Hand-over note: 75 mm trainer quadcopter

I visited a specialist maker of drone kits who sells to schools and racing clubs through dealers. They need a palm-sized quadcopter flown by first-person view (the pilot wears video goggles), about 500 a year. Pupils will assemble, crash and repair it, and dealers will stock the spares.

What they need:
- The 75 mm class, measured motor to motor across the diagonal.
- No more than 120 x 120 mm and 45 mm high ready to fly, to fit the kit case.
- Take-off mass 50 g with the cell.
- 3 minutes of flight on a cell. Allow for 42 W from the cell at 3.8 V in hard flying.
- Full thrust at least twice the weight, so that a learner can catch a fall.
- It will be flown into walls. No blade may touch a flat wall that the craft runs into, and the cell must stay in its place.
- Pupils change the cell between flights, with no tool and with the propellers on.
- The camera's view must be adjustable from level to 25 degrees up.
- Motors and frame parts must be replaceable with hand tools and no soldering.
- Set-up by micro-USB without opening the frame. The schools' plugs measure up to 10.6 x 8.5 mm. Propellers and cell may come off for this.
- Use is indoors, in dry halls.

What is fixed already:
- Cell: one lithium-polymer pouch, 3.8 V, 550 mAh, 17 x 67 x 6.2 mm, 13 g, with its leads at one end. It may swell by a tenth in thickness. It is charged outside the craft.
- Camera: nano size, 14 mm wide and 12 mm high, with an M2 thread in each side.
- Flight electronics: the class's 25.5 mm square pattern of M2 screws, so that dealers can offer replacements.
- Radio: handsets at 2.4 GHz, goggles at 5.8 GHz.

Layout, materials, processes and suppliers are open.

## Design

**What the brief fixes in numbers**

1. **Rotor spacing.** A 75 mm diagonal puts the motors on a 53 mm square. I choose 40 mm three-blade propellers, which leave 13 mm between neighbouring tips.

2. **Loads.** The parts add up to about 50 g, so each rotor carries 0.123 N in a hover. For the cell I assume a crash that stops the craft at 100 g: 0.013 kg x 981 m/s² = 13 N. The cell's stops must hold that.

**A guard that is also the frame**

3. **Two flat plates with the propellers between them.** A one-piece moulded frame with ducts would guard better, but it needs a mould for only 500 a year, and one broken duct scraps it all. Two routed plates on five nylon standoffs need no mould and are replaced singly. Openings of 43 mm leave 1.5 mm round the blade tips. The 106 mm outline has corners concentric with the motors, which leaves a 5 mm rim and keeps the tips 6.5 mm inside the edge.

4. **Phenolic laminate, 0.8 mm.** Carbon-epoxy is much stronger, but it conducts: it would screen the receiver's aerial on the flight board and could short a bare joint. The price is a weaker rim: the guard named below must take the crash load.

5. **Motors on strips.** A 10.5 mm strip crosses each lower opening, square to the diagonal. An arm fixed at one end would see a moment of 21.5 mm x thrust; the strip, held at both ends, sees at most 43/4 = 10.8 mm x thrust. The price is that it lies under a third of the propeller's disc.

**Fitting cell, board and propellers into 15 mm**

6. **Cell on the lower plate, lengthwise, under the board.** On top of the craft it would take every upside-down landing. The stack sets the standoffs: cell 6.2, gap 1.2, nut 3, damper 1, board 1, damper 2.6, together 15 mm. Motor and propeller stand 13 mm high, so they fit too.

7. **Board turned 45 degrees.** It is 30.5 mm square, and the blades come within 17.5 mm of the craft's centre. Set straight, its corners would reach about 20.5 mm, at blade height. Turned, its flat sides lie at 15.3 mm and its screws fall on the centre lines. Rubber dampers keep motor vibration from the gyro.

**Thrust and current**

8. **Motors: size 1102, 18,000 rpm/V, direct drive.** Ideal hover power per rotor is 0.123 x √(0.123 / (2 x 1.2 x 0.00126)) = 0.78 W; at half the ideal efficiency it is 1.6 W. At full throttle the motor gives 2.0 mN m at about 38,000 rpm, which is 8 W. Thrust goes with power to the two-thirds, so the reserve is (8/1.6)^⅔ = 2.9 times the weight. Hover then takes about 0.7 mN m, against 1.5 lasting. Hard flying takes about 11 A / 4 x 0.53 mN m/A = 1.5 mN m, which leaves nothing to spare, so the motors' heat over a whole flight has to be worked out.

9. **Plugged motors.** Repair without soldering calls for plugs, and the 1.25 mm pitch kind fits beside the cell. Hard flying draws 42/3.8 = 11 A. The keyed battery connector is rated 15 A.

**Changing the cell without a tool**

10. **Swing, then slide.** The tail standoff blocks the straight way out. The cradle therefore stops only the right half of the cell's tail. With the strap loosened, the tail swings 12 degrees to the left and the cell slides out past the standoff, under the blades. The cradle's roof is 7.2 mm above the plate, which clears a cell swollen to 6.8 mm.

11. **Front stop.** The left camera ear runs back to a wall 0.3 mm ahead of the cell. It covers only the left 9.5 mm of the cell's 17, because the leads leave on the right. Its 2 mm peg takes 13 / 3.14 = 4 MPa in shear.

**Camera, aerial and USB**

12. **Camera.** Two printed ears slide over the front standoffs, and the two M2 camera screws are both pivot and lock. A V-notch in the plates lets the lens rise. At 30 degrees up, the lower rear edge of the case just reaches the lower plate.

13. **Video aerial.** Between the plates it would lie close to the board's copper, the cell and the blades, so it stands on a stalk above them. Upright, its tip would be 48 mm high, over the limit. Leaning back 67 degrees brings it to 37 mm.

14. **USB.** The socket is turned toward the tail, so that the plug passes between the rear right motor and the cradle with that propeller and the cell out.

15. **Wires.** Motor leads run low, at the level of the lower plate, far under the blades. Their slack lets the top be plugged in while held 15 mm above the standoffs. The camera's wires hook behind the front board nut, which keeps them off the blades.

**How the pieces are made**

- Plates: drilled and routed from sheet in one set-up. A 1.2 mm cutter leaves inside corners of 0.6 mm.
- Ears, cradle, aerial holder and socket clip: printed from PA12 powder. This needs no mould and allows hexagonal bores, pegs and undercuts in one piece.
- Flight board: FR4, etched, placed and reflowed; the motor sockets' pins go through the board and are soldered afterwards.
- Bought: motors, propellers, camera, aerial, cell, connectors, standoffs, dampers, strap, screws and nuts.

**Assembly**

1. Screw the motors and standoffs to the lower plate from below.
2. Slide the cradle over the tail standoff, with its peg in the plate, and thread the strap.
3. Screw the ears to the camera and lower them over the front standoffs.
4. Slip the socket clip's slit ring over the soldered power leads, one at a time, slide it onto the socket's boot and glue it there.
5. Plug the aerial into the board, fit the dampers and aerial holder, thread the aerial through the upper plate, screw the board on, and glue the aerial in.
6. Plug in the motors and camera, lower the top, with the clip's peg going into the lower plate, and fit five screws above and the clip's screw below.
7. Set up over USB, then press on the propellers, with a thumb under each motor.

For a motor change, pull the battery plug, take off the motor's propeller, undo the five upper screws and the clip's screw, lift the top, unplug the motor and undo its three screws.

**Check against the brief**

- Class: met, 75 mm.
- Size: met without the guard, 106 x 106 x 37 mm against 120 x 120 x 45, and under 108 mm long with the lens cap on. The guard must keep within the same limit.
- Mass: missed, just over 50 g before the guard named below. Cell 13, plates 12, motors 11, everything else 14. The plates' fourteen M2 screws are nylon, because steel ones would add 3.8 g; each still holds about 1.8 mm² x 40 MPa = 72 N. The rest, and what the guard adds, must come out of the webs. Whether they can spare it has to be worked out.
- Flight time: missed in hard flying. 0.55 Ah at 11 A, with a sixth left in the cell, gives 2.5 minutes. Three minutes needs an average below 9.2 A; to be tested. At 11 A even a cell run flat lasts only 3.0 minutes, so I ask the buyer: may gentler flying count?
- Thrust: 2.9 times the weight by estimate, before the loss to the strips; to be tested.
- Blades off a flat wall: met by 6.5 mm while the rims are whole, but missed in a 100 g crash, which puts 0.050 kg x 981 m/s² = 49 N on them, far over the 8 N named below. A finger or a thin chair rung can still enter between the plates. A printed guard must tie the rims together outside each rotor, hold the 49 N and keep a pupil's finger out from the side; the 43 mm openings stay open, so hands must keep off until the motors are disarmed. Its shape has to be worked out: it adds mass, and must let the cell pass, leave the battery plug within reach and unclip for the USB plug.
- Cell stays in place: not shown. Only the front stop's peg is worked out for 13 N; the front wall and the tail stop still have to be. Only the tightened strap keeps the tail from swinging out to the left; to be tested.
- Cell change: no tool is needed and the propellers stay on, but the cell passes the tail standoff with only 0.4 mm to spare; to be tested with real pouches.
- Camera: 30 degrees by the nominal sizes, with the cap off. At 25 degrees the case clears the lower plate by only 0.1 mm, so this is to be tested on printed ears.
- Repair without soldering: met for motors, plates, standoffs, ears, cradle and socket clip. A closed ring on the clip would go on only while the power leads are off the board, so the ring has a 1.6 mm slit that lets the 1.4 mm leads in one at a time. A broken ring is snipped off and the new one glued on; its grip has to be tested.
- USB: the largest plug fits with the rear right propeller and the cell out, but with only 0.3 mm to spare beside the motor; to be tested with the schools' plugs.
- Screw pattern: met, 25.5 mm.
- Radio: the video aerial is a 5.8 GHz one, and the board's receiver must be for 2.4 GHz; the range of both is to be tested.

Weak spots:
- The lower plate's rim may break at a knock of about 8 N, an estimate still to be tested. This is the first thing to try, and the same outline can be cut from carbon-epoxy if the aerials allow it.
- The motor plugs are overloaded in hard flying. Each contact works two thirds of the time, so it carries at least 2.75 A x √⅔ = 2.2 A against a rating of 2 A. The plugs sit outside the propellers' discs, so the wash can't be relied on to cool them. A kind rated well above 2.2 A must replace them; its room beside the cell has to be worked out.
- The leaning aerial radiates least along its own axis, and it touches the floor first when the craft lands upside down. Whether its printed mast survives that has to be worked out.
- There is no fuse; craft of this class fly without one. Pulling the battery plug isolates the craft, so the kit's instructions tell pupils to disarm and pull it after every crash.

The model that follows doesn't yet have the guard, the lighter webs or the stronger motor plugs. These hold up its release, and so do the sums on the motors' heat, the cell's stops and the aerial's mast, and the buyer's answer on flight time.

design.py (build123d, millimetres) builds the pieces and their assembly, and ends with product, the parts list, where each made piece names the folder of its shop programs. Its other words: bodies: what moves as one, the first standing still; joins: how the copies of a body hold; joints: a tree, each at 0 in the pose drawn; holds_by: the pair that keeps a setting, or hand, or load; loose: taken away before the rest moves; cables: drawn only; order: each copy with the way it comes from, and how far; show: about six seconds of the product at work; in_place: wound, tied or threaded where it sits; yearly: how many are made in a year; spec: the ratings, loads, sizes and flows of such a product; turn: leaves its place by turning; drives: what moves each axis; balances: it walks, flies, swims or balances. Part 1 of 2:

FILE: design.py
"""A 75 mm FPV trainer quadcopter between two flat plates. The nose points to -y, its left side is +x."""

from math import cos, radians, sin, sqrt

from build123d import *


# Screws: M2 with ISO 4762 heads (nylon in the plates), M1.4 wafer heads under the motors, and an ST2.2 tapping screw
M2, M2_CLEAR, M2_HEAD_D, M2_HEAD_H, M2_KEY = 2.0, 2.2, 3.8, 2.0, 1.5
NUT_AF, NUT_H = 4.0, 3.0  # nylon, and long enough to sheathe the screw's tip above the cell
M14, M14_CLEAR, M14_HEAD_D, M14_HEAD_H, M14_LENGTH = 1.4, 1.6, 2.5, 0.6, 3.0
ST22, ST22_CLEAR, ST22_PILOT, ST22_HEAD_D, ST22_HEAD_H, ST22_LENGTH, ST22_POINT = 2.2, 2.4, 1.7, 4.2, 1.8, 4.5, 1.8

PLATE_W, PLATE_T = 106.0, 0.8
MOTOR_PITCH = 53.0
CORNER_R = (PLATE_W - MOTOR_PITCH) / 2
OPENING_D = 43.0
NOTCH_DEPTH, NOTCH_EDGE_R = 7.2, 0.4
INSIDE_R = 0.6  # left by the router bit
WINDOW_W = 14.0
SPARE_HOLES = [(8.6, -45.7, 2.2), (9.0, -7.5, 5.0), (9.3, 9.3, 3.0)]  # x, y, d; each on both sides
AERIAL_HOLE_Y, AERIAL_HOLE_D = 13.8, 3.5
STRIP_W = 10.5
SHAFT_HOLE_D = 3.0
SLOT_W, SLOT_L = 3.5, 11.6  # wide enough for the loosened strap to let the cell swing

# Standoffs: nylon, M2 at both ends
POST_AF, POST_H, POST_THREAD = 3.5, 15.0, 6.0
POST_OUT, FRONT_POST_X, FRONT_POST_Y = 45.8, 12.0, -49.3
POSTS = [(-FRONT_POST_X, FRONT_POST_Y), (FRONT_POST_X, FRONT_POST_Y), (-POST_OUT, 0), (POST_OUT, 0), (0, POST_OUT)]

# Levels: the craft stands on its lower screw heads
Z_LOWER = M2_HEAD_H
Z_DECK = Z_LOWER + PLATE_T
Z_UPPER = Z_DECK + POST_H
Z_TOP = Z_UPPER + PLATE_T

# Motor, size 1102, nine teeth and twelve magnets; heights from its foot
MOTOR_PCD, MOTOR_SCREW_AT = 6.6, 60  # three M1.4, turned this far from the leads
FOOT_D, FOOT_H, LUG_D = 7.6, 2.4, 2.8
TUBE_D, TUBE_H, BUSH_D, BUSH_H, KEEPER_ROOM = 4.0, 5.8, 3.0, 1.5, 0.5
SHAFT_D, SHAFT_PLAY, SHAFT_TOP = 1.5, 0.04, 12.2
KEEPER_D, KEEPER_H = 2.6, 0.4
TEETH, CORE_D, CORE_Z, CORE_H, YOKE_D, TOOTH_W, SHOE_W, SHOE_T = 9, 11.0, 3.4, 2.0, 5.4, 0.9, 3.0, 0.5
COIL_W, COIL_H, COIL_FROM, COIL_TO = 2.0, 3.6, 2.85, 4.75
MAGNETS, MAGNET_ARC, AIR_GAP, MAGNET_Z, MAGNET_H = 12, 25, 0.2, 3.0, 2.8
BELL_D, BELL_WALL, BELL_Z, BELL_TOP = 13.5, 0.45, 2.6, 6.9
SPOKES, SPOKE_W, SPOKE_T, BOSS_D, BOSS_Z, SEAT_Z = 5, 0.9, 0.5, 4.4, 5.9, 8.0
LEAD_Z = 1.2

# Propeller, 40 mm, three blades
BLADES, HUB_D, HUB_H, HUB_CHAMFER, NECK_H = 3, 6.5, 5.0, 0.25, 2.0
PROP_BORE = SHAFT_D - 0.01  # a light press on the 1.5 motor shaft
CAMBER = 0.05
AEROFOIL = [(0, 0, 0.7), (0.4, 2.25, 0.6), (1, 0, 0.1)]  # poles of each side, from the round nose to the sharp tail: shares of chord, camber and thickness
BLADE_ROWS = [  # radius, leading edge y and z, trailing edge y and z, thickness
    (1.5, 1.1, 4.3, -0.9, 1.0, 0.9),
    (3.5, 2.6, 4.5, -1.6, 0.8, 0.8),
    (6.5, 4.4, 4.6, -2.4, 0.7, 0.7),
    (10.0, 4.6, 4.5, -3.3, 0.9, 0.6),
    (13.5, 3.2, 4.1, -4.3, 1.3, 0.5),
    (16.0, 1.4, 3.7, -4.9, 1.7, 0.45),
    (17.8, -0.3, 3.2, -5.1, 1.9, 0.4),
    (18.9, -1.6, 2.8, -4.8, 2.1, 0.35),
    (19.5, -2.7, 2.6, -4.3, 2.3, 0.3),
]
ROTORS = [  # name, side in x and y, hand (1 turns anticlockwise seen from above), angle of a blade
    ("front right", -1, -1, 1, 163),
    ("front left", 1, -1, -1, 6),
    ("rear left", 1, 1, 1, -4),
    ("rear right", -1, 1, -1, 97),
]

# Flight board, turned so that its screws lie on the frame's centre lines
BOARD_W, BOARD_T, BOARD_R, BOARD_TURN = 30.5, 1.0, 2.5, 45
BOARD_PITCH, BOARD_HOLE_D = 25.5, 3.0  # the whoop standard
DAMPER_D, DAMPER_LONG, DAMPER_SHORT = 4.2, 2.6, 1.0
Z_BOARD = Z_UPPER - DAMPER_LONG - BOARD_T
Z_NUT = Z_BOARD - DAMPER_SHORT - NUT_H
BOARD_REACH = BOARD_PITCH / sqrt(2)
BOARD_SCREWS = [(0, BOARD_REACH), (-BOARD_REACH, 0), (0, -BOARD_REACH), (BOARD_REACH, 0)]

# Sockets under the board: x and y on the board, and the way that each faces
SOCKET_OUT, SOCKET_ALONG = 13.0, 4.0
REAR_LEFT_SOCKET = (14.2, -7.2, 0)  # out of the cell's way
MOTOR_SOCKETS = [(-SOCKET_OUT, SOCKET_ALONG, 180), (SOCKET_ALONG, -SOCKET_OUT, 270), REAR_LEFT_SOCKET, (-SOCKET_ALONG, SOCKET_OUT, 90)]
PICO_PITCH, PICO_W, PICO_D, PICO_H, PICO_PIN_D, PICO_PIN_BACK = 1.25, 5.5, 3.2, 4.2, 0.5, 0.45  # Molex PicoBlade, three poles
CAMERA_SOCKET = (-12.4, -5.6, 180)
SH_PITCH, SH_W, SH_D, SH_H = 1.0, 5.0, 4.25, 2.9  # JST SH, three poles
SOCKET_WALL, PLUG_PLAY, PLUG_GRIP, PLUG_PROUD = 0.4, 0.05, 0.04, 0.7
USB_SOCKET = (5.9, 13.25, 74)  # with propeller and cell out, a 10.6 x 8.5 plug passes between the rear right motor and the cradle
USB_W, USB_D, USB_H = 7.5, 5.0, 2.5  # micro-USB type B
USB_OVERHANG, USB_EDGE_W, USB_EDGE_SHIFT, USB_EDGE_R = 0.7, 9.0, 0.2, 0.5  # the board's edge over its mouth
POWER_PADS, POWER_HOLE_D = [(-9.65, 7.35), (-7.5, 9.5)], 1.5  # plus, minus
AERIAL_SOCKET, AERIAL_PLUG_TURN = (12.3, 7.0, 0), 255
UFL_W, UFL_BASE, UFL_D, UFL_H, UFL_PLUG_D, UFL_MATED, UFL_TAIL = 2.6, 0.35, 2.0, 1.25, 2.7, 2.0, 2.8  # Hirose U.FL, low plug

# Camera, nano size; depths from its pivot
PIVOT_Y, PIVOT_Z = -43.6, Z_DECK + POST_H / 2
CAMERA_TILT, TILT_LIMIT = 6, 30
CAMERA_W, CAMERA_H, CAMERA_FRONT, CAMERA_BACK, CAMERA_THREAD = 14.0, 12.0, 2.6, 4.6, 2.4
BARREL_D, BARREL_TO, LENS_D, LENS_TO, GLASS_D = 8.0, 3.6, 9.4, 8.0, 7.0
CAP_D, CAP_FROM, CAP_TO, CAP_RIM_D, CAP_RIM_T, CAP_DISH_D, CAP_DISH = 11.0, 3.2, 9.2, 12.3, 1.0, 10.2, 0.4

# Cell, strap and battery connector
CELL_W, CELL_L, CELL_H, CELL_R, CELL_FRONT = 17.0, 67.0, 6.2, 1.0, -31.5
SWING_AT, SWING, SWING_ROOM = (7.5, -7.3), 12, 2.3  # to come out, the cell's tail swings left about this point, past the tail standoff
STRAP_W, STRAP_T, STRAP_LAP = 10.0, 0.8, 14.0
SLOT_X = (CELL_W + SLOT_W) / 2
LINK_X, LINK_Z, LINK_PITCH = -28.0, 9.0, 2.0  # where the 2.0 mm pitch plug meets its socket
LINK_W, LINK_H, GRIP_L, RIBS, COLLAR_L = 6.0, 5.2, 6.5, 5, 1.5
BOOT_STEPS = [(5.2, 4.0, 4.0), (4.0, 2.6, 3.0)]  # width, height, length
MOTOR_WIRE, CAMERA_WIRE, POWER_WIRE, COAX, LEAD_BEND = 0.9, 0.6, 1.4, 0.8, 4.6

DIPOLE_D, DIPOLE_L, WHIP_D, WHIP_L = 3.0, 12.5, 0.9, 12.9
STALK_D, STALK_SEAT, STALK_BEND, STALK_NECK, STALK_LEAN = 1.4, 2.7, 4.5, 1.0, 67

PRINT_PLAY, GLUE_PLAY, LEAD_IN = 0.3, 0.2, 0.3
PEG_D, PEG_L = 2.0, 1.2  # in M2 clearance holes of the lower plate
RING_D, RING_H = 7.2, 1.6
EAR_T, EAR_SEAT, EAR_FRONT, EAR_BACK, EAR_RECESS_D = 2.0, 1.0, 3.2, 4.6, 4.2
STOP_T, STOP_H, STOP_W, GUIDE_T, GUIDE_L = 2.5, 6.5, 11.0, 1.2, 3.8  # the walls at the cell's ends
GUIDE_X = CELL_W / 2 + PRINT_PLAY
HEAD_STOP, TAIL_STOP = CELL_FRONT - PRINT_PLAY, CELL_FRONT + CELL_L + SWING_ROOM
HEAD_PEG, TAIL_PEG = (1.5, HEAD_STOP - STOP_T / 2), (-4.0, TAIL_STOP + STOP_T / 2)
SLEEVE_D, BAR_W, STEM_W = 7.0, 16.0, 4.0
ROOF_Z, ROOF_T, ROOF_L, ROOF_STEPS, ROOF_RISE = CELL_H + 1.0, 1.2, 8.0, 5, 0.55  # a cell that has swollen by a tenth still goes under it
EYELET_D, EYELET_T, EYELET_GRIP = 5.5, 1.0, 0.4  # grips the rear damper
MAST_D, MAST_H = AERIAL_HOLE_D - PRINT_PLAY, 4.2  # from the upper plate's underside
CLIP_L, CLIP_WALL, CLIP_FOOT, TOE_L, TOE_H = 2.0, 1.0, 2 * ST22, 3.6, 1.6
CLIP_PEG, CLIP_SCREW = (LINK_X - CLIP_FOOT / 2, 0), (LINK_X + CLIP_FOOT / 2, 0)
PEGS = [HEAD_PEG, TAIL_PEG, CLIP_PEG]

UP = (Align.CENTER, Align.CENTER, Align.MIN)
DOWN = (Align.CENTER, Align.CENTER, Align.MAX)


def motor_place(sx, sy):
    """A motor's foot on the lower plate, its leads (+x) toward the middle."""
    return Pos(sx * MOTOR_PITCH / 2, sy * MOTOR_PITCH / 2, Z_DECK) * Rot(Z=Vector(1, 0).get_signed_angle(Vector(-sx, -sy), Vector(0, 0, 1)))


def motor_screws(sx, sy):
    return [(motor_place(sx, sy) * spot).position for spot in PolarLocations(MOTOR_PCD / 2, 3, MOTOR_SCREW_AT).local_locations]


def plate_outline():
    with BuildSketch() as outline:
        RectangleRounded(PLATE_W, PLATE_W, CORNER_R)
        with Locations((0, -PLATE_W / 2)):
            RegularPolygon(NOTCH_DEPTH, 4, mode=Mode.SUBTRACT)
        notch = outline.vertices().filter_by(lambda v: abs(v.X) < 2 * NOTCH_DEPTH).sort_by(Axis.X)
        fillet([notch[0], notch[2]], NOTCH_EDGE_R)
        fillet(outline.vertices().filter_by(lambda v: abs(v.X) < 0.01), INSIDE_R)
    return outline.sketch


def make_upper_plate():
    with BuildPart() as plate:
        with BuildSketch():
            add(plate_outline())
            with GridLocations(MOTOR_PITCH, MOTOR_PITCH, 2, 2):
                Circle(OPENING_D / 2, mode=Mode.SUBTRACT)
            RectangleRounded(WINDOW_W, WINDOW_W, INSIDE_R, rotation=BOARD_TURN, mode=Mode.SUBTRACT)
        extrude(amount=PLATE_T)
        with Locations(*POSTS, *BOARD_SCREWS):
            Hole(M2_CLEAR / 2)
        for x, y, d in SPARE_HOLES:
            with Locations((-x, y), (x, y)):
                Hole(d / 2)
        with Locations((0, AERIAL_HOLE_Y)):
            Hole(AERIAL_HOLE_D / 2)
    return plate.part


def make_lower_plate():
    with BuildSketch() as halves:  # a round opening, less the strip that carries the motor
        Circle(OPENING_D / 2)
        Rectangle(STRIP_W, 2 * OPENING_D, mode=Mode.SUBTRACT)
        fillet(halves.vertices().filter_by(lambda v: abs(v.Y) > 1), INSIDE_R)
    with BuildPart() as plate:
        with BuildSketch():
            add(plate_outline())
            with PolarLocations(MOTOR_PITCH / sqrt(2), 4, 45):
                add(halves.sketch, mode=Mode.SUBTRACT)
            with GridLocations(2 * SLOT_X, 0, 2, 1):
                RectangleRounded(SLOT_W, SLOT_L, INSIDE_R, mode=Mode.SUBTRACT)
        extrude(amount=PLATE_T)
        with Locations(*POSTS, *PEGS):
            Hole(M2_CLEAR / 2)
        with Locations(CLIP_SCREW):
            Hole(ST22_CLEAR / 2)
        with GridLocations(MOTOR_PITCH, MOTOR_PITCH, 2, 2):
            Hole(SHAFT_HOLE_D / 2)
        with Locations(*[(p.X, p.Y) for _, sx, sy, *_ in ROTORS for p in motor_screws(sx, sy)]):
            Hole(M14_CLEAR / 2)
    return plate.part


def peg():
    with BuildPart() as pin:
        Cylinder(PEG_D / 2, PEG_L, align=DOWN)
        chamfer(pin.edges().group_by(Axis.Z)[0], LEAD_IN)
    return pin.part


def ear():
    """The left one, about its standoff: two rings, and between them the cheek that the camera is screwed to."""
    inner, pivot = CAMERA_W / 2 - FRONT_POST_X, PIVOT_Y - FRONT_POST_Y
    with BuildPart() as part:
        with BuildSketch(Plane.XY, Plane.XY.offset(POST_H - RING_H)):
            Circle(RING_D / 2)
            Polygon((inner, pivot - EAR_FRONT), (-RING_D / 2, 0), (0, RING_D / 2), (inner + EAR_T, pivot + EAR_BACK), (inner, pivot + EAR_BACK), align=None)
            RegularPolygon((POST_AF + PRINT_PLAY) / 2, 6, major_radius=False, mode=Mode.SUBTRACT)
        extrude(amount=RING_H)
        chamfer([edge for ring in part.faces().filter_by(Plane.XY) if ring.normal_at().Z < 0 for edge in ring.inner_wires()[0].edges()], LEAD_IN)
        with Locations((inner, pivot - EAR_FRONT)):
            Box(EAR_T, EAR_FRONT + EAR_BACK, POST_H, align=Align.MIN)
        with Locations(Plane.YZ.offset(inner + EAR_T) * Pos(pivot, POST_H / 2)):
            CounterBoreHole(M2_CLEAR / 2, EAR_RECESS_D / 2, EAR_T - EAR_SEAT, EAR_T)
    return part.part


def make_left_ear():
    """Its cheek runs back to a wall, pegged to the lower plate, that takes the cell's head in a crash."""
    post = Vector(FRONT_POST_X, FRONT_POST_Y)
    with BuildPart() as left:
        add(ear())
        with BuildSketch(Plane(origin=-post)):
            with Locations((CAMERA_W / 2, HEAD_STOP)):
                Rectangle(EAR_T, HEAD_STOP - PIVOT_Y - EAR_BACK, align=(Align.MIN, Align.MAX))
            with Locations((GUIDE_X + GUIDE_T, HEAD_STOP)):
                Rectangle(STOP_W, STOP_T, align=(Align.MAX, Align.MAX))
                Rectangle(GUIDE_T, GUIDE_L, align=(Align.MAX, Align.MIN))
        extrude(amount=STOP_H)
        with Locations(Vector(HEAD_PEG) - post):
            add(peg())
    return left.part


def make_right_ear():
    with BuildPart() as right:
        add(ear())
        mirror(about=Plane.YZ, mode=Mode.REPLACE)
    return right.part


def make_battery_cradle():
    """A T about the tail standoff, pegged to the lower plate. Its right half stops the cell; its left half is open under the stepped roof, and lets the cell out."""
    face, top = TAIL_STOP - POST_OUT, ROOF_Z + ROOF_T + (ROOF_STEPS - 1) * ROOF_RISE
    with BuildPart() as cradle:
        with BuildSketch() as corner:
            with Locations((0, face + STOP_T)):
                Rectangle(GUIDE_X + GUIDE_T, STOP_T + GUIDE_L, align=(Align.MAX, Align.MAX))
            chamfer(corner.vertices().group_by(Axis.X)[0].sort_by(Axis.Y)[-1], GUIDE_X + GUIDE_T - BAR_W / 2)
        extrude(amount=ROOF_Z + ROOF_T)
        with Locations((0, face)):
            Box(GUIDE_X, GUIDE_L, ROOF_Z, align=(Align.MAX, Align.MAX, Align.MIN), mode=Mode.SUBTRACT)
        with BuildSketch(Plane.XZ.offset(-face - STOP_T)) as gable:
            with Locations((0, ROOF_Z)):
                for k in range(ROOF_STEPS):
                    Rectangle(BAR_W - k * (BAR_W - STEM_W) / (ROOF_STEPS - 1), ROOF_T + k * ROOF_RISE, align=(Align.CENTER, Align.MIN))
            chamfer(gable.vertices().group_by(Axis.Y)[0].sort_by(Axis.X)[-1], LEAD_IN)
        extrude(amount=ROOF_L)
        Box(STEM_W, -face, top, align=(Align.CENTER, Align.MAX, Align.MIN))
        Cylinder(SLEEVE_D / 2, POST_H, align=UP)
        Hole((POST_AF / cos(radians(30)) + PRINT_PLAY) / 2)
        chamfer(cradle.faces().sort_by(Axis.Z)[0].inner_wires()[0].edges(), LEAD_IN)
        Box(BAR_W, -2 * face, ROOF_Z, align=(Align.MIN, Align.CENTER, Align.MIN), mode=Mode.SUBTRACT)
        with Locations(Vector(TAIL_PEG) - Vector(0, POST_OUT)):
            add(peg())
    return cradle.part


def make_antenna_holder():
    """About the aerial hole, z = 0 at the upper plate's underside. The eyelet sits on the rear damper; the mast keys it in the hole, and is slit for the coax."""
    with BuildPart() as holder:
        with BuildSketch():
            with Locations((0, BOARD_REACH - AERIAL_HOLE_Y)):
                Circle(EYELET_D / 2)
            Circle(MAST_D / 2)
            Rectangle(MAST_D, BOARD_REACH - AERIAL_HOLE_Y, align=(Align.CENTER, Align.MIN))
        extrude(amount=-EYELET_T)
        with Locations((0, BOARD_REACH - AERIAL_HOLE_Y)):
            Hole((DAMPER_D - EYELET_GRIP) / 2)
        Cylinder(MAST_D / 2, MAST_H, align=UP)
        chamfer(holder.edges().group_by(Axis.Z)[-1], LEAD_IN)
        with Locations((0, 0, MAST_H)):
            Hole((STALK_D + GLUE_PLAY) / 2, STALK_SEAT)
        with Locations((0, (COAX + GLUE_PLAY) / 2)):
            Box(COAX + GLUE_PLAY, MAST_D, 2 * MAST_H, align=(Align.CENTER, Align.MAX, Align.CENTER), mode=Mode.SUBTRACT)
    return holder.part


def make_socket_clip():
    """Holds the power socket by its boot, so that plugging neither bends the solder joints nor brings it near a blade. The ring is slit to go over soldered leads. x = 0 is the back of the collar."""
    w, h = (size + GLUE_PLAY for size in BOOT_STEPS[0][:2])
    axis = LINK_Z - Z_DECK
    with BuildPart() as clip:
        Box(CLIP_FOOT, CLIP_FOOT, axis - h / 2, align=(Align.MIN, Align.CENTER, Align.MIN))
        Box(TOE_L, CLIP_FOOT, TOE_H, align=(Align.MAX, Align.CENTER, Align.MIN))
        with BuildSketch(Plane.YZ):
            with Locations((0, axis)):
                SlotOverall(w + 2 * CLIP_WALL, h + 2 * CLIP_WALL)
                SlotOverall(w, h, mode=Mode.SUBTRACT)
                Rectangle(POWER_WIRE + GLUE_PLAY, h, align=(Align.CENTER, Align.MIN), mode=Mode.SUBTRACT)  # lets the leads in, one at a time
        extrude(amount=CLIP_L)
        with Locations((CLIP_SCREW[0] - LINK_X, 0)):
            Cylinder(ST22_PILOT / 2, axis, align=UP, mode=Mode.SUBTRACT)
        with Locations((CLIP_PEG[0] - LINK_X, 0)):
            add(peg())
    return clip.part


def socket_place(x, y, turn):
    """A socket's seat on the board's underside, +x outward."""
    return Pos(x, y) * Rot(Z=turn)


def motor_pins(socket):
    return [(socket_place(*socket) * Pos(-PICO_PIN_BACK, k * PICO_PITCH)).position for k in (-1, 0, 1)]


def board_outline():
    """A rounded square; over the USB socket's mouth its edge runs square to the plug."""
    mouth = socket_place(*USB_SOCKET) * Pos(USB_D / 2 - USB_OVERHANG, USB_EDGE_SHIFT)
    with BuildSketch() as outline:
        RectangleRounded(BOARD_W, BOARD_W, BOARD_R)
        with Locations(mouth):
            Rectangle(USB_D, USB_EDGE_W, align=(Align.MAX, Align.CENTER))
            Rectangle(USB_D, USB_EDGE_W, align=(Align.MIN, Align.CENTER), mode=Mode.SUBTRACT)
        fillet(outline.vertices().sort_by_distance(mouth.position)[:4], USB_EDGE_R)
    return outline.sketch


def make_flight_board():
    with BuildPart() as board:
        with BuildSketch():
            add(board_outline())
        extrude(amount=BOARD_T)
        with GridLocations(BOARD_PITCH, BOARD_PITCH, 2, 2):
            Hole(BOARD_HOLE_D / 2)
        with Locations(*POWER_PADS):
            Hole(POWER_HOLE_D / 2)
        with Locations(*[pin for socket in MOTOR_SOCKETS for pin in motor_pins(socket)]):
            Hole(PICO_PIN_D / 2)
    return board.part


# Bought parts


def blade(angle):
    """Lofted through thin cambered sections; it lifts when it turns anticlockwise."""
    with BuildPart() as part:
        for radius, y0, z0, y1, z1, thickness in BLADE_ROWS:
            lead, chord = Vector(y0, z0), Vector(y1 - y0, z1 - z0)
            up = Vector(chord.Y, -chord.X).normalized()
            back, face = ([lead + chord * along + up * (arch * CAMBER * chord.length + side * share * thickness) for along, arch, share in AEROFOIL]
                          for side in (1, -1))
            with BuildSketch(Plane.YZ.rotated((0, 0, angle)).offset(radius)):
                with BuildLine():
                    Bezier(lead, *back)
                    Line(back[-1], face[-1])
                    Bezier(*reversed(face), lead)
                make_face()
        loft()
    return part.part


def make_right_propeller():
    with BuildPart() as propeller:
        Cylinder(HUB_D / 2, HUB_H, rotation=(0, 0, 180 / BLADES), align=UP)
        chamfer(propeller.edges().group_by(Axis.Z)[0], NECK_H, (HUB_D - BOSS_D) / 2, reference=propeller.faces().filter_by(GeomType.CYLINDER)[0])
        add([blade(k * 360 / BLADES) for k in range(BLADES)])
        Hole(PROP_BORE / 2)
        Cone(PROP_BORE / 2 + HUB_CHAMFER, PROP_BORE / 2 - HUB_CHAMFER, 2 * HUB_CHAMFER, align=UP, mode=Mode.SUBTRACT)
    return propeller.part


def make_left_propeller():
    with BuildPart() as propeller:
        add(make_right_propeller())
        mirror(about=Plane.XZ, mode=Mode.REPLACE)
    return propeller.part


def make_motor_base():
    with BuildPart() as base:
        with BuildSketch():
            Circle(FOOT_D / 2)
            with PolarLocations(MOTOR_PCD / 2, 3, MOTOR_SCREW_AT):
                Circle(LUG_D / 2)
                Circle(M14 / 2, mode=Mode.SUBTRACT)
        extrude(amount=FOOT_H)
        Cylinder(TUBE_D / 2, TUBE_H, align=UP)
        Hole(BUSH_D / 2)
    return base.part


def make_motor_bush():
    with BuildPart() as bush:
        Cylinder(BUSH_D / 2, BUSH_H, align=UP)
        Hole((SHAFT_D + SHAFT_PLAY) / 2)
    return bush.part


def make_motor_stator():
    with BuildPart() as core:
        with BuildSketch(Plane.XY.offset(CORE_Z)):
            Circle(CORE_D / 2)
            Circle(CORE_D / 2 - SHOE_T, mode=Mode.SUBTRACT)
            with PolarLocations(CORE_D / 2, TEETH, 180 / TEETH):
                Rectangle(4 * SHOE_T, CORE_D * sin(radians(180 / TEETH)) - SHOE_W, mode=Mode.SUBTRACT)
            with PolarLocations(0, TEETH):
                Rectangle((CORE_D - SHOE_T) / 2, TOOTH_W, align=(Align.MIN, Align.CENTER))
            Circle(YOKE_D / 2)
            Circle(TUBE_D / 2, mode=Mode.SUBTRACT)
        extrude(amount=CORE_H)
    return core.part


def make_motor_winding():
    """Nine coils, and the ring of wire that links them."""
    with BuildPart() as coil:
        with BuildSketch(Plane.YZ.offset(COIL_FROM)):
            with Locations((0, CORE_Z + CORE_H / 2)):
                RectangleRounded(COIL_W, COIL_H, 0.45 * COIL_W)
                Rectangle(TOOTH_W, CORE_H, mode=Mode.SUBTRACT)
        extrude(amount=COIL_TO - COIL_FROM)
    with BuildPart() as winding:
        with BuildSketch(Plane.XY.offset(CORE_Z)):
            Circle(COIL_FROM + SHOE_T)
            Circle(YOKE_D / 2, mode=Mode.SUBTRACT)
        extrude(amount=-SHOE_T)
        with PolarLocations(0, TEETH):
            add(coil.part)
    return winding.part


def make_motor_bell():
    with BuildPart() as bell:
        with BuildSketch(Plane.XY.offset(BELL_Z)):
            Circle(BELL_D / 2)
            Circle(BELL_D / 2 - BELL_WALL, mode=Mode.SUBTRACT)
        extrude(amount=BELL_TOP - BELL_Z)
        with BuildSketch(Plane.XY.offset(BELL_TOP)):
            with PolarLocations(0, SPOKES):
                Rectangle((BELL_D - BELL_WALL) / 2, SPOKE_W, align=(Align.MIN, Align.CENTER))
        extrude(amount=-SPOKE_T)
        with Locations((0, 0, BOSS_Z)):
            Cylinder(BOSS_D / 2, SEAT_Z - BOSS_Z, align=UP)
        Hole(SHAFT_D / 2)
    return bell.part


def make_motor_magnets():
    """Twelve poles in their bed of resin."""
    with BuildPart() as magnets:
        with BuildSketch(Plane.XY.offset(MAGNET_Z)):
            Circle(BELL_D / 2 - BELL_WALL)
            Circle(CORE_D / 2 + AIR_GAP, mode=Mode.SUBTRACT)
            with PolarLocations(CORE_D / 2 + AIR_GAP, MAGNETS):
                Rectangle(2 * BELL_WALL, radians(360 / MAGNETS - MAGNET_ARC) * CORE_D / 2, mode=Mode.SUBTRACT)
        extrude(amount=MAGNET_H)
    return magnets.part


def make_motor_shaft():
    """With the ring that keeps it in the lower bush."""
    with BuildPart() as shaft:
        Cylinder(SHAFT_D / 2, SHAFT_TOP + KEEPER_H, align=UP)
        chamfer(shaft.edges().group_by(Axis.Z)[-1], HUB_CHAMFER)
        with Locations((0, 0, KEEPER_H)):
            Cylinder(KEEPER_D / 2, KEEPER_H, align=UP)
    return shaft.part


def make_standoff():
    with BuildPart() as post:
        with BuildSketch():
            RegularPolygon(POST_AF / 2, 6, major_radius=False)
        extrude(amount=POST_H)
        with Locations((0, 0, 0), (0, 0, POST_H - POST_THREAD)):
            Cylinder(M2 / 2, POST_THREAD, align=UP, mode=Mode.SUBTRACT)
    return post.part


def make_cap_screw(length):
    with BuildPart() as screw:
        Cylinder(M2_HEAD_D / 2, M2_HEAD_H, align=UP)
        chamfer(screw.edges().group_by(Axis.Z)[-1], 0.2)
        Cylinder(M2 / 2, length, align=DOWN)
        with BuildSketch(Plane.XY.offset(M2_HEAD_H)):
            RegularPolygon(M2_KEY / 2, 6, major_radius=False)
        extrude(amount=-0.55 * M2_HEAD_H, mode=Mode.SUBTRACT)
    return screw.part


def make_motor_screw():
    with BuildPart() as screw:
        Cylinder(M14_HEAD_D / 2, M14_HEAD_H, align=UP)
        fillet(screw.edges().group_by(Axis.Z)[-1], 0.25)
        Cylinder(M14 / 2, M14_LENGTH, align=DOWN)
        with BuildSketch(Plane.XY.offset(M14_HEAD_H)):
            with PolarLocations(0, 2, angular_range=180):
                Rectangle(M14, M14 / 4)
        extrude(amount=-0.75 * M14_HEAD_H, mode=Mode.SUBTRACT)
    return screw.part


def make_tapping_screw():
    with BuildPart() as screw:
        Cylinder(ST22_HEAD_D / 2, ST22_HEAD_H, align=UP)
        fillet(screw.edges().group_by(Axis.Z)[-1], 0.8)
        Cylinder(ST22 / 2, ST22_LENGTH, align=DOWN)
        chamfer(screw.edges().group_by(Axis.Z)[0], 0.4 * ST22, ST22_POINT, reference=screw.faces().sort_by(Axis.Z)[0])
        with BuildSketch(Plane.XY.offset(ST22_HEAD_H)):
            with PolarLocations(0, 2, angular_range=180):
                Rectangle(ST22, ST22 / 4)
        extrude(amount=-0.6 * ST22_HEAD_H, mode=Mode.SUBTRACT)
    return screw.part


def make_nut():
    with BuildPart() as nut:
        with BuildSketch():
            RegularPolygon(NUT_AF / 2, 6, major_radius=False)
            Circle(M2 / 2, mode=Mode.SUBTRACT)
        extrude(amount=NUT_H)
        chamfer(nut.faces().sort_by(Axis.Z)[0].outer_wire().edges(), LEAD_IN)
    return nut.part


def make_damper():
    """z = 0 is the board's underside."""
    with BuildPart() as damper:
        Cylinder(DAMPER_D / 2, DAMPER_SHORT, align=DOWN)
        with Locations((0, 0, BOARD_T)):
            Cylinder(DAMPER_D / 2, DAMPER_LONG, align=UP)
        fillet(damper.edges().filter_by(GeomType.CIRCLE), 0.3)
        Cylinder(BOARD_HOLE_D / 2, BOARD_T, align=UP)
        Hole(M2 / 2)
    return damper.part


def make_motor_socket():
    with BuildPart() as socket:
        Box(PICO_D, PICO_W, PICO_H, align=DOWN)
        with Locations((0, 0, -PICO_H)):
            Box(PICO_D - 2 * SOCKET_WALL, PICO_W - 2 * SOCKET_WALL, PICO_H - BOARD_T, align=UP, mode=Mode.SUBTRACT)
            with Locations((PICO_D / 2, 0)):  # keyway
                Box(2 * SOCKET_WALL, PICO_PIN_D, PICO_H - BOARD_T, align=UP, mode=Mode.SUBTRACT)
        with Locations(*[(-PICO_PIN_BACK, k * PICO_PITCH) for k in (-1, 0, 1)]):
            Cylinder(0.4 * PICO_PIN_D, 2 * BOARD_T, align=UP)
    return socket.part


def make_motor_plug():
    with BuildPart() as plug:
        with Locations((0, 0, -BOARD_T)):
            Box(PICO_D - 2 * SOCKET_WALL, PICO_W - 2 * SOCKET_WALL + PLUG_GRIP, PICO_H - BOARD_T, align=DOWN)
            chamfer(plug.edges().group_by(Axis.Z)[-1].filter_by(Axis.X), LEAD_IN)
            with Locations((PICO_D / 2 - SOCKET_WALL, 0)):  # key
                Box(SOCKET_WALL, PICO_PIN_D - 2 * PLUG_PLAY, PICO_H - BOARD_T, align=DOWN)
        with Locations((0, 0, -PICO_H)):
            Box(PICO_D - SOCKET_WALL, PICO_W, PLUG_PROUD, align=DOWN)
    return plug.part


def make_camera_socket():
    with BuildPart() as socket:
        Box(SH_D, SH_W, SH_H, align=DOWN)
        with Locations((SOCKET_WALL, 0, -SOCKET_WALL)):
            Box(SH_D, SH_W - 2 * SOCKET_WALL, SH_H - 3 * SOCKET_WALL, align=DOWN, mode=Mode.SUBTRACT)
    return socket.part


def make_camera_plug():
    with BuildPart() as plug:
        with Locations((SOCKET_WALL / 2, 0, -SOCKET_WALL)):
            Box(SH_D - SOCKET_WALL, SH_W - 2 * SOCKET_WALL + PLUG_GRIP, SH_H - 3 * SOCKET_WALL, align=DOWN)
        with Locations(((SH_D + PLUG_PROUD) / 2, 0, -SOCKET_WALL)):
            Box(PLUG_PROUD, SH_W, SH_H - SOCKET_WALL, align=DOWN)
    return plug.part


def make_usb_socket():
    with BuildPart() as socket:
        with BuildSketch(Plane.YZ.offset(-USB_D / 2)) as shell:
            Rectangle(USB_W, USB_H, align=(Align.CENTER, Align.MAX))
            chamfer(shell.vertices().group_by(Axis.Y)[-1], 0.8)
        extrude(amount=USB_D)
        with BuildSketch(Plane.YZ.offset(USB_D / 2)):
            offset(shell.sketch_local, -0.3)
            with Locations((0, -0.6 * USB_H)):  # tongue
                Rectangle(5.0, 0.6, mode=Mode.SUBTRACT)
        extrude(amount=-3.5, mode=Mode.SUBTRACT)
    return socket.part


def make_antenna_socket():
    with BuildPart() as socket:
        Box(UFL_W, UFL_W, UFL_BASE, align=UP)
        Cylinder(UFL_D / 2, UFL_H, align=UP)
    return socket.part


def make_antenna_plug():
    with BuildPart() as plug:
        with Locations((0, 0, UFL_MATED)):
            Cylinder(UFL_PLUG_D / 2, UFL_MATED - UFL_BASE, align=DOWN)
            Box(UFL_TAIL, 1.5 * COAX, 1.5 * COAX, align=(Align.MIN, Align.CENTER, Align.MAX))
        Cylinder((UFL_D - PLUG_GRIP) / 2, UFL_H, align=UP, mode=Mode.SUBTRACT)
    return plug.part


def make_camera():
    """About its pivot, looking along -y."""
    with BuildPart() as camera:
        with BuildSketch(Plane.XZ.offset(-CAMERA_BACK)):
            RectangleRounded(CAMERA_W, CAMERA_H, 1.0)
        extrude(amount=CAMERA_BACK + CAMERA_FRONT)
        with BuildSketch(Plane.XZ):
            Circle(BARREL_D / 2)
        extrude(amount=BARREL_TO)
        with BuildSketch(Plane.XZ.offset(BARREL_TO)):
            Circle(LENS_D / 2)
        extrude(amount=LENS_TO - BARREL_TO)
        with Locations(Plane.XZ.offset(LENS_TO)):
            Hole(GLASS_D / 2, 1.0)
        with Locations(Plane.YZ.offset(CAMERA_W / 2), Plane.ZY.offset(CAMERA_W / 2)):
            Hole(M2 / 2, CAMERA_THREAD)
    return camera.part


def make_lens():
    with BuildPart() as lens:
        with BuildSketch(Plane.XZ.offset(LENS_TO - 1.0)):
            Circle(GLASS_D / 2)
        extrude(amount=0.9)
        fillet(lens.edges().group_by(Axis.Y)[0], 0.7)
    return lens.part


def make_lens_cap():
    with BuildPart() as cap:
        with BuildSketch(Plane.XZ.offset(CAP_FROM)):
            Circle(CAP_D / 2)
        extrude(amount=CAP_TO - CAP_FROM)
        with BuildSketch(Plane.XZ.offset(CAP_TO)):
            Circle(CAP_RIM_D / 2)
        extrude(amount=-CAP_RIM_T)
        fillet(cap.edges().group_by(Axis.Y)[0], 0.3)
        with Locations(Plane.XZ.offset(CAP_TO)):
            Hole(CAP_DISH_D / 2, CAP_DISH)
        with BuildSketch(Plane.XZ.offset(CAP_FROM)):
            Circle(LENS_D / 2)
        extrude(amount=LENS_TO - CAP_FROM, mode=Mode.SUBTRACT)
    return cap.part


def make_antenna():
    """From the foot of its stalk, leaning toward +y."""
    knee = Vector(0, STALK_BEND * (1 - cos(radians(STALK_LEAN))), STALK_SEAT + STALK_BEND * sin(radians(STALK_LEAN)))
    with BuildPart() as antenna:
        with BuildSketch():
            Circle(STALK_D / 2)
        extrude(amount=STALK_SEAT)
        revolve(antenna.faces().sort_by(Axis.Z)[-1], Axis((0, STALK_BEND, STALK_SEAT), (-1, 0, 0)), STALK_LEAN)
        with Locations(Pos(knee) * Rot(X=-STALK_LEAN)):
            Cylinder(STALK_D / 2, STALK_NECK, align=UP)
            with Locations((0, 0, STALK_NECK)):
                Cylinder(DIPOLE_D / 2, DIPOLE_L, align=UP)
                Cylinder(WHIP_D / 2, DIPOLE_L + WHIP_L, align=UP)
        chamfer(antenna.edges().filter_by(GeomType.CIRCLE).filter_by(lambda edge: abs(edge.radius - DIPOLE_D / 2) < 0.01), 0.3)
    return antenna.part


def make_cell():
    with BuildPart() as cell:
        Box(CELL_W, CELL_L, CELL_H, align=(Align.CENTER, Align.MIN, Align.MIN))
        fillet(cell.edges(), CELL_R)
    return cell.part


def make_strap():
    """Round the cell and through the lower plate, closed underneath; z = 0 is the plate's underside."""
    high = PLATE_T + CELL_H
    with BuildPart() as strap:
        with BuildSketch(Plane.XZ) as loop:
            with Locations((0, high / 2)):
                Rectangle(CELL_W + 2 * STRAP_T, high + 2 * STRAP_T)
                fillet(loop.vertices().group_by(Axis.Y)[-1], CELL_R + STRAP_T)
                fillet(loop.vertices().group_by(Axis.Y)[0], STRAP_T)
            with BuildSketch(mode=Mode.SUBTRACT) as room:
                Rectangle(CELL_W, high, align=(Align.CENTER, Align.MIN))
                fillet(room.vertices().group_by(Axis.Y)[-1], CELL_R)
            with Locations((0, -STRAP_T)):
                Rectangle(STRAP_LAP, STRAP_T, align=(Align.CENTER, Align.MAX))
        extrude(amount=STRAP_W / 2, both=True)
    return strap.part


def link_nose(grip=0):
    """Round at the plus pin and square at the minus pin, so that the plug goes in one way only."""
    with BuildSketch() as nose:
        SlotOverall(2 * LINK_PITCH + grip, LINK_PITCH + grip)
        Rectangle(LINK_PITCH + grip / 2, LINK_PITCH + grip, align=(Align.MIN, Align.CENTER))
    return nose.sketch


def make_power_socket():
    """On the board's lead: a collar, and a boot that steps down to the wires (+x)."""
    with BuildPart() as socket:
        with BuildSketch(Plane.YZ):
            RectangleRounded(LINK_W + 0.6, LINK_H + 0.6, 1.5)
        extrude(amount=-COLLAR_L)
        x = 0
        for w, h, length in BOOT_STEPS:
            with BuildSketch(Plane.YZ.offset(x)):
                SlotOverall(w, h)
            extrude(amount=length)
            x += length
        with BuildSketch(Plane.YZ.offset(-COLLAR_L)):
            add(link_nose())
        extrude(amount=2 * COLLAR_L, mode=Mode.SUBTRACT)
    return socket.part


def make_battery_plug():
    with BuildPart() as plug:
        with BuildSketch(Plane.YZ.offset(-COLLAR_L)):
            RectangleRounded(LINK_W - 0.4, LINK_H - 0.4, 1.5)
        extrude(amount=-GRIP_L)
        with BuildSketch(*[Plane.YZ.offset(-COLLAR_L - (k + 0.5) * GRIP_L / RIBS) for k in range(RIBS)]):
            RectangleRounded(LINK_W, LINK_H, 1.7)
        extrude(amount=0.3 * GRIP_L / RIBS, both=True)
        with BuildSketch(Plane.YZ.offset(-COLLAR_L)):
            add(link_nose(PLUG_GRIP))
        extrude(amount=2 * COLLAR_L)
    return plug.part

# Places
MOTORS = [motor_place(sx, sy) for _, sx, sy, *_ in ROTORS]
BELLS = [Pos(sx * MOTOR_PITCH / 2, sy * MOTOR_PITCH / 2, Z_DECK) * Rot(Z=angle) for _, sx, sy, _, angle in ROTORS]
BOARD = Pos(0, 0, Z_BOARD) * Rot(Z=BOARD_TURN)
SOCKETS = [BOARD * socket_place(*socket) for socket in MOTOR_SOCKETS]
VIDEO_SOCKET = BOARD * socket_place(*CAMERA_SOCKET)
CAMERA = Pos(0, PIVOT_Y, PIVOT_Z) * Rot(X=-CAMERA_TILT)
HOLDER = Pos(0, AERIAL_HOLE_Y, Z_UPPER)
ANTENNA = HOLDER * Pos(0, 0, MAST_H - STALK_SEAT)
AERIAL = BOARD * Pos(0, 0, BOARD_T) * socket_place(*AERIAL_SOCKET)
AERIAL_PLUG = AERIAL * Rot(Z=AERIAL_PLUG_TURN)
LINK = Pos(LINK_X, 0, LINK_Z)
FLIP = Rot(X=180)

if __name__ == "__main__":
    base, bush, stator, winding = make_motor_base(), make_motor_bush(), make_motor_stator(), make_motor_winding()
    bell, magnets, shaft = make_motor_bell(), make_motor_magnets(), make_motor_shaft()
    right, left = make_right_propeller(), make_left_propeller()
    standoff, damper, nut, socket, plug = make_standoff(), make_damper(), make_nut(), make_motor_socket(), make_motor_plug()
    frame_screw, board_screw, camera_screw, motor_screw = make_cap_screw(6), make_cap_screw(8), make_cap_screw(3), make_motor_screw()
    assembly = Compound(children=[
        Pos(0, 0, Z_LOWER) * make_lower_plate(),  # Lower plate-1
        Pos(0, 0, Z_UPPER) * make_upper_plate(),  # Upper plate-1
        *[Pos(x, y, Z_DECK) * standoff for x, y in POSTS],  # Standoff
        *[Pos(x, y, Z_LOWER) * FLIP * frame_screw for x, y in POSTS],  # Frame screw
        *[Pos(x, y, Z_TOP) * frame_screw for x, y in POSTS],  # Frame screw
        *[place * base for place in MOTORS],  # Motor base
        *[place * Pos(0, 0, z) * bush for place in MOTORS for z in (KEEPER_ROOM, TUBE_H - BUSH_H)],  # Motor bush
        *[place * stator for place in MOTORS],  # Motor stator
        *[place * winding for place in MOTORS],  # Motor winding
        *[place * bell for place in BELLS],  # Motor bell
        *[place * magnets for place in BELLS],  # Motor magnets
        *[place * Pos(0, 0, -KEEPER_H) * shaft for place in BELLS],  # Motor shaft
        *[Pos(p.X, p.Y, Z_LOWER) * FLIP * motor_screw for _, sx, sy, *_ in ROTORS for p in motor_screws(sx, sy)],  # Motor screw
        *[place * Pos(0, 0, SEAT_Z) * right for place in BELLS[0::2]],  # Right propeller
        *[place * Pos(0, 0, SEAT_Z) * left for place in BELLS[1::2]],  # Left propeller
        BOARD * make_flight_board(),  # Flight board-1
        *[Pos(x, y, Z_BOARD) * damper for x, y in BOARD_SCREWS],  # Damper
        *[Pos(x, y, Z_TOP) * board_screw for x, y in BOARD_SCREWS],  # Board screw
        *[Pos(x, y, Z_NUT) * nut for x, y in BOARD_SCREWS],  # Board nut
        *[place * socket for place in SOCKETS],  # Motor socket
        *[place * plug for place in SOCKETS],  # Motor plug
        VIDEO_SOCKET * make_camera_socket(),  # Camera socket-1
        VIDEO_SOCKET * make_camera_plug(),  # Camera plug-1
        BOARD * socket_place(*USB_SOCKET) * make_usb_socket(),  # USB socket-1
        AERIAL * make_antenna_socket(),  # Antenna socket-1
        AERIAL_PLUG * make_antenna_plug(),  # Antenna plug-1
        Pos(FRONT_POST_X, FRONT_POST_Y, Z_DECK) * make_left_ear(),  # Left camera ear-1
        Pos(-FRONT_POST_X, FRONT_POST_Y, Z_DECK) * make_right_ear(),  # Right camera ear-1
        CAMERA * make_camera(),  # Camera-1
        CAMERA * make_lens(),  # Camera lens-1
        CAMERA * make_lens_cap(),  # Lens cap-1
        *[Pos(side * (CAMERA_W / 2 + EAR_SEAT), PIVOT_Y, PIVOT_Z) * Rot(Y=side * 90) * camera_screw for side in (-1, 1)],  # Camera screw
        HOLDER * make_antenna_holder(),  # Antenna holder-1
        ANTENNA * make_antenna(),  # Video antenna-1
        Pos(0, POST_OUT, Z_DECK) * make_battery_cradle(),  # Battery cradle-1
        Pos(0, CELL_FRONT, Z_DECK) * make_cell(),  # Battery-1
        Pos(0, 0, Z_LOWER) * make_strap(),  # Battery strap-1
        LINK * make_power_socket(),  # Power socket-1
        LINK * make_battery_plug(),  # Battery plug-1
        Pos(LINK_X, 0, Z_DECK) * make_socket_clip(),  # Socket clip-1
        Pos(*CLIP_SCREW, Z_LOWER) * FLIP * make_tapping_screw(),  # Clip screw-1
    ])


def copies(name, *numbers):
    return [f"{name}-{n}" for n in numbers]


def on(body, place, point=(0, 0, 0), way=(1, 0, 0)):
    """A point of a cable, and its direction there, both given in a part's own coordinates."""
    at = (place * Pos(point)).position
    return [body, [round(v, 2) for v in at], [round(v, 3) for v in ((place * Pos(Vector(point) + Vector(way))).position - at).normalized()]]


def thread(d, pitch, start, end, male=False):
    return {"male": male, "d": d, "pitch": pitch, "from": list(start), "to": list(end)}


FRAME = Location()
MOTOR = "brushless outrunner motor 1102 18000KV 1S 4 A, sensorless"
NANO = "FPV nano camera 14 mm 5 V 0.6 W"
CONNECTOR = "A30 battery connector, keyed, 2.0 mm pitch, solid pins, 15 A lasting 30 A peak"
FOUR = (1, 2, 3, 4)
PROPELLERS = ["Right propeller-1", "Left propeller-1", "Right propeller-2", "Left propeller-2"]
LOOK = Vector(0, -cos(radians(CAMERA_TILT)), sin(radians(CAMERA_TILT)))
BLACK, CREAM, CARBON, SMOKE = "#131416 plastic", "#ddd6c0 plastic", "#20211f plastic", "#4f4944 plastic"


def motor_lead(n, k):
    """Down from the plug, out along the side web, and in a bow far under the blades to the motor's foot. The bow is the slack for plugging in."""
    _, sx, sy, *_ = ROTORS[n]
    plug, pin = SOCKETS[n].position, (SOCKETS[n] * Pos(0, k * PICO_PITCH)).position
    across, z = -k * sx * sy * MOTOR_WIRE, Z_DECK + MOTOR_WIRE / 2 + 0.1
    bow, foot = Vector(MOTOR_PITCH / 2 + 2, abs(plug.Y) + LEAD_BEND), Vector(MOTOR_PITCH / 2 - 4, MOTOR_PITCH / 2 - 6)
    between = (bow + foot) / 2 + Vector(across, across) / sqrt(2)
    return {"d": MOTOR_WIRE, "finish": "black rubber", "through": [
        on("frame", SOCKETS[n], (0, k * PICO_PITCH, -PICO_H - PLUG_PROUD), (0, 0, -1)),
        on("frame", FRAME, (pin.X + sx * LEAD_BEND, pin.Y, z), (sx, 0, 0)),
        on("frame", FRAME, (sx * (bow.X - LEAD_BEND), pin.Y, z), (sx, 0, 0)),
        on("frame", FRAME, (sx * (bow.X + across), sy * bow.Y, z), (0, sy, 0)),
        on("frame", FRAME, (sx * between.X, sy * between.Y, z + 0.3), (-1.4 * sx, sy, 0.1)),
        on("frame", FRAME, (sx * (foot.X + across), sy * foot.Y, Z_DECK + LEAD_Z), (0, sy, 0)),
        on("frame", MOTORS[n], (FOOT_D / 2, -k * MOTOR_WIRE, LEAD_Z), (-1, 0, 0))]}


def camera_lead(k, colour):
    """Ground, +5V or video: back from the plug's mouth, round behind the front nut, which keeps it off the blades, and forward to the camera."""
    mouth, bend, hook, rise = SH_D / 2 + PLUG_PROUD, 1.95 - 0.05 * k, 3.45 - 0.8 * k, 0.9 * k
    z = rise - SH_H / 2
    return {"d": CAMERA_WIRE, "finish": f"{colour} rubber", "through": [
        on("frame", VIDEO_SOCKET, (mouth, k * SH_PITCH, -SH_H / 2)),
        on("frame", VIDEO_SOCKET, (mouth + bend, k * SH_PITCH + bend, z - 0.3 * rise), (0, 1, 0.25 * rise)),
        on("frame", VIDEO_SOCKET, (mouth, k * SH_PITCH + 2 * bend, z), (-1, 0, 0)),
        on("frame", FRAME, (-hook / sqrt(2), hook / sqrt(2) - BOARD_REACH, Z_BOARD + z), (1, 1, 0)),
        on("frame", FRAME, (hook / sqrt(2), hook / sqrt(2) - BOARD_REACH, Z_BOARD + z), (1, -1, 0)),
        on("frame", FRAME, (hook, -BOARD_REACH, Z_BOARD + z), (0, -1, 0)),
        on("frame", FRAME, (1 - k * SH_PITCH, -29.0, 15.0), (-0.15, -1, 0)),
        on("camera", CAMERA, (-k * SH_PITCH, CAMERA_BACK, 2.5), (0, -1, 0))]}


def board_lead(side, pad):
    """Down from its pad, under the right board nut, into the socket's boot."""
    return {"d": POWER_WIRE, "finish": "black rubber", "through": [
        on("frame", BOARD, (*pad, 0), (0, 0, -1)),
        on("frame", LINK, (11.2, side * LINK_PITCH / 2, 0), (-1, 0, 0)),
        on("frame", LINK, (sum(step[2] for step in BOOT_STEPS), side * LINK_PITCH / 2, 0), (-1, 0, 0))]}


def cell_lead(side):
    """Round under the right web, then one above the other over the front right motor's leads, and into the end of the cell's head."""
    z, end, y, x = Z_DECK + CELL_H / 2 + side * 0.75, LINK_X - COLLAR_L - GRIP_L, -10.8, -14.0
    turn = (side * LINK_PITCH / 2 - y) / 2
    return {"d": POWER_WIRE, "finish": "black rubber", "through": [
        on("frame", FRAME, (end, side * LINK_PITCH / 2, LINK_Z), (-1, 0, 0)),
        on("frame", FRAME, (end - turn, y + turn, (LINK_Z + z) / 2 + side * 0.4), (0, -1, (z - LINK_Z) / 9)),
        on("frame", FRAME, (end, y, z)),
        on("frame", FRAME, (x - LEAD_BEND, y, z)),
        on("frame", FRAME, (x, y - LEAD_BEND, z), (0, -1, 0)),
        on("frame", FRAME, (x, CELL_FRONT, z), (0, -1, 0)),
        on("frame", FRAME, (x + LEAD_BEND, CELL_FRONT - LEAD_BEND, z)),
        on("frame", FRAME, (x + 2 * LEAD_BEND, CELL_FRONT, z), (0, 1, 0))]}


def coax():
    """A loop over the board, then up the slit of the mast."""
    z, loop = Z_UPPER - 1.1, 2.8
    return {"d": COAX, "finish": "black rubber", "through": [
        on("frame", AERIAL_PLUG, (UFL_TAIL, 0, UFL_MATED - 0.75 * COAX)),
        on("frame", FRAME, (loop, AERIAL_HOLE_Y - 4 - loop, z), (-1, 0, 0)),
        on("frame", FRAME, (0, AERIAL_HOLE_Y - 4, z), (0, 1, 0)),
        on("frame", FRAME, (0, AERIAL_HOLE_Y - 2.7, z), (0, 1, 0)),
        on("frame", ANTENNA, way=(0, 0, 1))]}


product = {
    "name": "FPV quadcopter drone",
    "yearly": 500,
    "pieces": {
        "Lower plate": {"folder": "lower_plate", "material": "phenolic laminate", "finish": CARBON},
        "Upper plate": {"folder": "upper_plate", "material": "phenolic laminate", "finish": CARBON},
        "Left camera ear": {"folder": "left_ear", "material": "PA12", "finish": BLACK},
        "Right camera ear": {"folder": "right_ear", "material": "PA12", "finish": BLACK},
        "Battery cradle": {"folder": "battery_cradle", "material": "PA12", "finish": BLACK},
        "Antenna holder": {"folder": "antenna_holder", "material": "PA12", "finish": BLACK},
        "Socket clip": {"folder": "socket_clip", "material": "PA12", "finish": BLACK},
        "Flight board": {"folder": "flight_board", "material": "FR4", "finish": BLACK},
        "Right propeller": {"bought": "three-blade propeller 40 mm for a 1.5 shaft, right hand", "material": "PC", "finish": SMOKE, "grams": 0.35},
        "Left propeller": {"bought": "three-blade propeller 40 mm for a 1.5 shaft, left hand", "material": "PC", "finish": SMOKE, "grams": 0.35},
        "Standoff": {"bought": "nylon hex standoff M2x15, female both ends", "material": "PA6", "finish": BLACK, "grams": 0.15,
                     "threads": [thread(M2, 0.4, (0, 0, 0), (0, 0, POST_THREAD)), thread(M2, 0.4, (0, 0, POST_H), (0, 0, POST_H - POST_THREAD))]},
        "Frame screw": {"bought": "nylon cap screw M2x6, hex socket", "material": "PA6", "finish": BLACK, "grams": 0.045,
                        "threads": [thread(M2, 0.4, (0, 0, 0), (0, 0, -6), male=True)]},
        "Board screw": {"bought": "nylon cap screw M2x8, hex socket", "material": "PA6", "finish": BLACK, "grams": 0.05,
                        "threads": [thread(M2, 0.4, (0, 0, 0), (0, 0, -8), male=True)]},
        "Camera screw": {"bought": "ISO4762 M2x3 with nylon locking patch", "finish": "blackened steel"},
        "Clip screw": {"bought": "TAPPING 2.2x4.5", "finish": "blackened steel"},
        "Board nut": {"bought": "self-locking nylon hex nut M2, 3 high", "material": "PA6", "finish": BLACK, "grams": 0.04,
                      "threads": [thread(M2, 0.4, (0, 0, NUT_H), (0, 0, 0))]},
        "Motor screw": {"bought": "wafer head screw M1.4x3, cross recess, thread lock", "material": "steel", "finish": "blackened steel", "grams": 0.05,
                        "threads": [thread(M14, 0.3, (0, 0, 0), (0, 0, -M14_LENGTH), male=True)]},
        "Motor base": {"bought": MOTOR, "material": "aluminium", "finish": "black paint", "grams": 0.3,
                       "threads": [thread(M14, 0.3, p.position, p.position + (0, 0, FOOT_H)) for p in PolarLocations(MOTOR_PCD / 2, 3, MOTOR_SCREW_AT).local_locations]},
        "Motor bush": {"bought": MOTOR, "material": "bronze", "finish": "brass", "grams": 0.05},
        "Motor stator": {"bought": MOTOR, "material": "steel", "finish": "steel", "grams": 0.65},
        "Motor winding": {"bought": MOTOR, "material": "copper", "finish": "copper", "grams": 0.5},
        "Motor bell": {"bought": MOTOR, "material": "steel", "finish": "#5d5b58 paint", "grams": 0.65},
        "Motor magnets": {"bought": MOTOR, "material": "steel", "finish": "nickel", "grams": 0.4},
        "Motor shaft": {"bought": MOTOR, "material": "steel", "finish": "steel", "grams": 0.18},
        "Motor socket": {"bought": "Molex PicoBlade 53047-0310 header, 1.25 mm, 3 poles", "material": "PA6", "finish": CREAM, "grams": 0.07},
        "Motor plug": {"bought": "Molex PicoBlade 51021-0300 plug, 1.25 mm, 3 poles", "material": "PA6", "finish": CREAM, "grams": 0.05},
        "Camera socket": {"bought": "JST SM03B-SRSS-TB header, 1.0 mm, 3 poles", "material": "PA6", "finish": CREAM, "grams": 0.06},
        "Camera plug": {"bought": "JST SHR-03V-S-B plug, 1.0 mm, 3 poles", "material": "PA6", "finish": CREAM, "grams": 0.04},
        "USB socket": {"bought": "Molex 47346-0001 micro-USB B socket", "material": "steel", "finish": "nickel", "grams": 0.2},
        "Antenna socket": {"bought": "Hirose U.FL-R-SMT-1 coaxial socket", "material": "brass", "finish": "brass", "grams": 0.02},
        "Antenna plug": {"bought": "Hirose U.FL-LP(V)-040 coaxial plug", "material": "brass", "finish": "brass", "grams": 0.05},
        "Damper": {"bought": "rubber damper grommet M2 for whoop boards", "material": "silicone", "finish": "black rubber", "grams": 0.06},
        "Camera": {"bought": NANO, "material": "ABS", "finish": BLACK, "grams": 2.4,
                   "threads": [thread(M2, 0.4, (s * CAMERA_W / 2, 0, 0), (s * (CAMERA_W / 2 - CAMERA_THREAD), 0, 0)) for s in (-1, 1)]},
        "Camera lens": {"bought": NANO, "material": "glass", "finish": "clear", "grams": 0.1},
        "Lens cap": {"bought": "lens cap for an M8 lens", "material": "TPE", "finish": "#3a3c44 plastic", "grams": 0.2},
        "Video antenna": {"bought": "sleeve dipole antenna 5.8 GHz on 0.81 coax", "material": "brass", "finish": BLACK, "grams": 0.3},
        "Battery": {"bought": "LiPo battery 1S 3.8 V 0.55 Ah 2.09 Wh 90C", "material": "aluminium", "finish": "#505153 plastic", "grams": 13.0},
        "Battery strap": {"bought": "hook-and-loop strap 10 x 70", "material": "fabric", "finish": "black fabric", "grams": 0.3},
        "Power socket": {"bought": CONNECTOR, "material": "PA6", "finish": BLACK, "grams": 0.3},
        "Battery plug": {"bought": CONNECTOR, "material": "PA6", "finish": "#272a31 plastic", "grams": 0.3},
    },
    "bodies": {
        "frame": ["Lower plate-1"],
        **{f"{name} rotor": [f"Motor bell-{n}", f"Motor magnets-{n}", f"Motor shaft-{n}", PROPELLERS[n - 1]] for n, (name, *_) in enumerate(ROTORS, 1)},
        "camera": ["Camera-1", "Camera lens-1", "Camera screw-1", "Camera screw-2"],
        "cap": ["Lens cap-1"],
    },
    "joins": [
        *[[PROPELLERS[n - 1], f"Motor shaft-{n}", "press"] for n in FOUR],
        *[[f"Motor socket-{n}", "Flight board-1", "solder"] for n in FOUR],
        ["Camera socket-1", "Flight board-1", "solder"],
        ["USB socket-1", "Flight board-1", "solder"],
        ["Antenna socket-1", "Flight board-1", "solder"],
        *[[f"Motor plug-{n}", f"Motor socket-{n}", "press"] for n in FOUR],
        ["Camera plug-1", "Camera socket-1", "press"],
        ["Antenna plug-1", "Antenna socket-1", "press"],
        ["Battery plug-1", "Power socket-1", "press"],
        ["Antenna holder-1", "Damper-1", "press"],
        ["Video antenna-1", "Antenna holder-1", "glue"],
        ["Power socket-1", "Socket clip-1", "glue"],
        ["Battery strap-1", "Battery-1", "tie"],  # closed by hook and loop
    ],
    "joints": [
        *[{"name": f"{name} rotor", "type": "hinge", "on": "frame", "moves": f"{name} rotor", "at": list(place.position), "axis": [0, 0, 1]} for (name, *_), place in zip(ROTORS, MOTORS)],
        {"name": "camera tilt", "type": "hinge", "on": "frame", "moves": "camera", "at": [0, PIVOT_Y, PIVOT_Z], "axis": [-1, 0, 0],
         "range": [-TILT_LIMIT - CAMERA_TILT, TILT_LIMIT - CAMERA_TILT], "holds_by": ["Left camera ear-1", "Camera-1"]},
        {"name": "lens cap", "type": "slide", "on": "camera", "moves": "cap", "at": [0, PIVOT_Y, PIVOT_Z], "axis": list(LOOK), "range": [0, 15], "loose": True},
    ],
    # 18,000 rpm/V is 0.53 mN m/A: 2.8 A lasting, 3.8 A peak. A full cell gives the peak torque up to 45,000 rpm; the propellers take it at about 38,000
    "drives": [{"joint": f"{name} rotor", "by": [f"Motor stator-{n}", f"Motor magnets-{n}"], "rated": 0.0015, "peak": 0.002, "speed": 45000 * 6}
               for n, (name, *_) in enumerate(ROTORS, 1)],
    "balances": True,
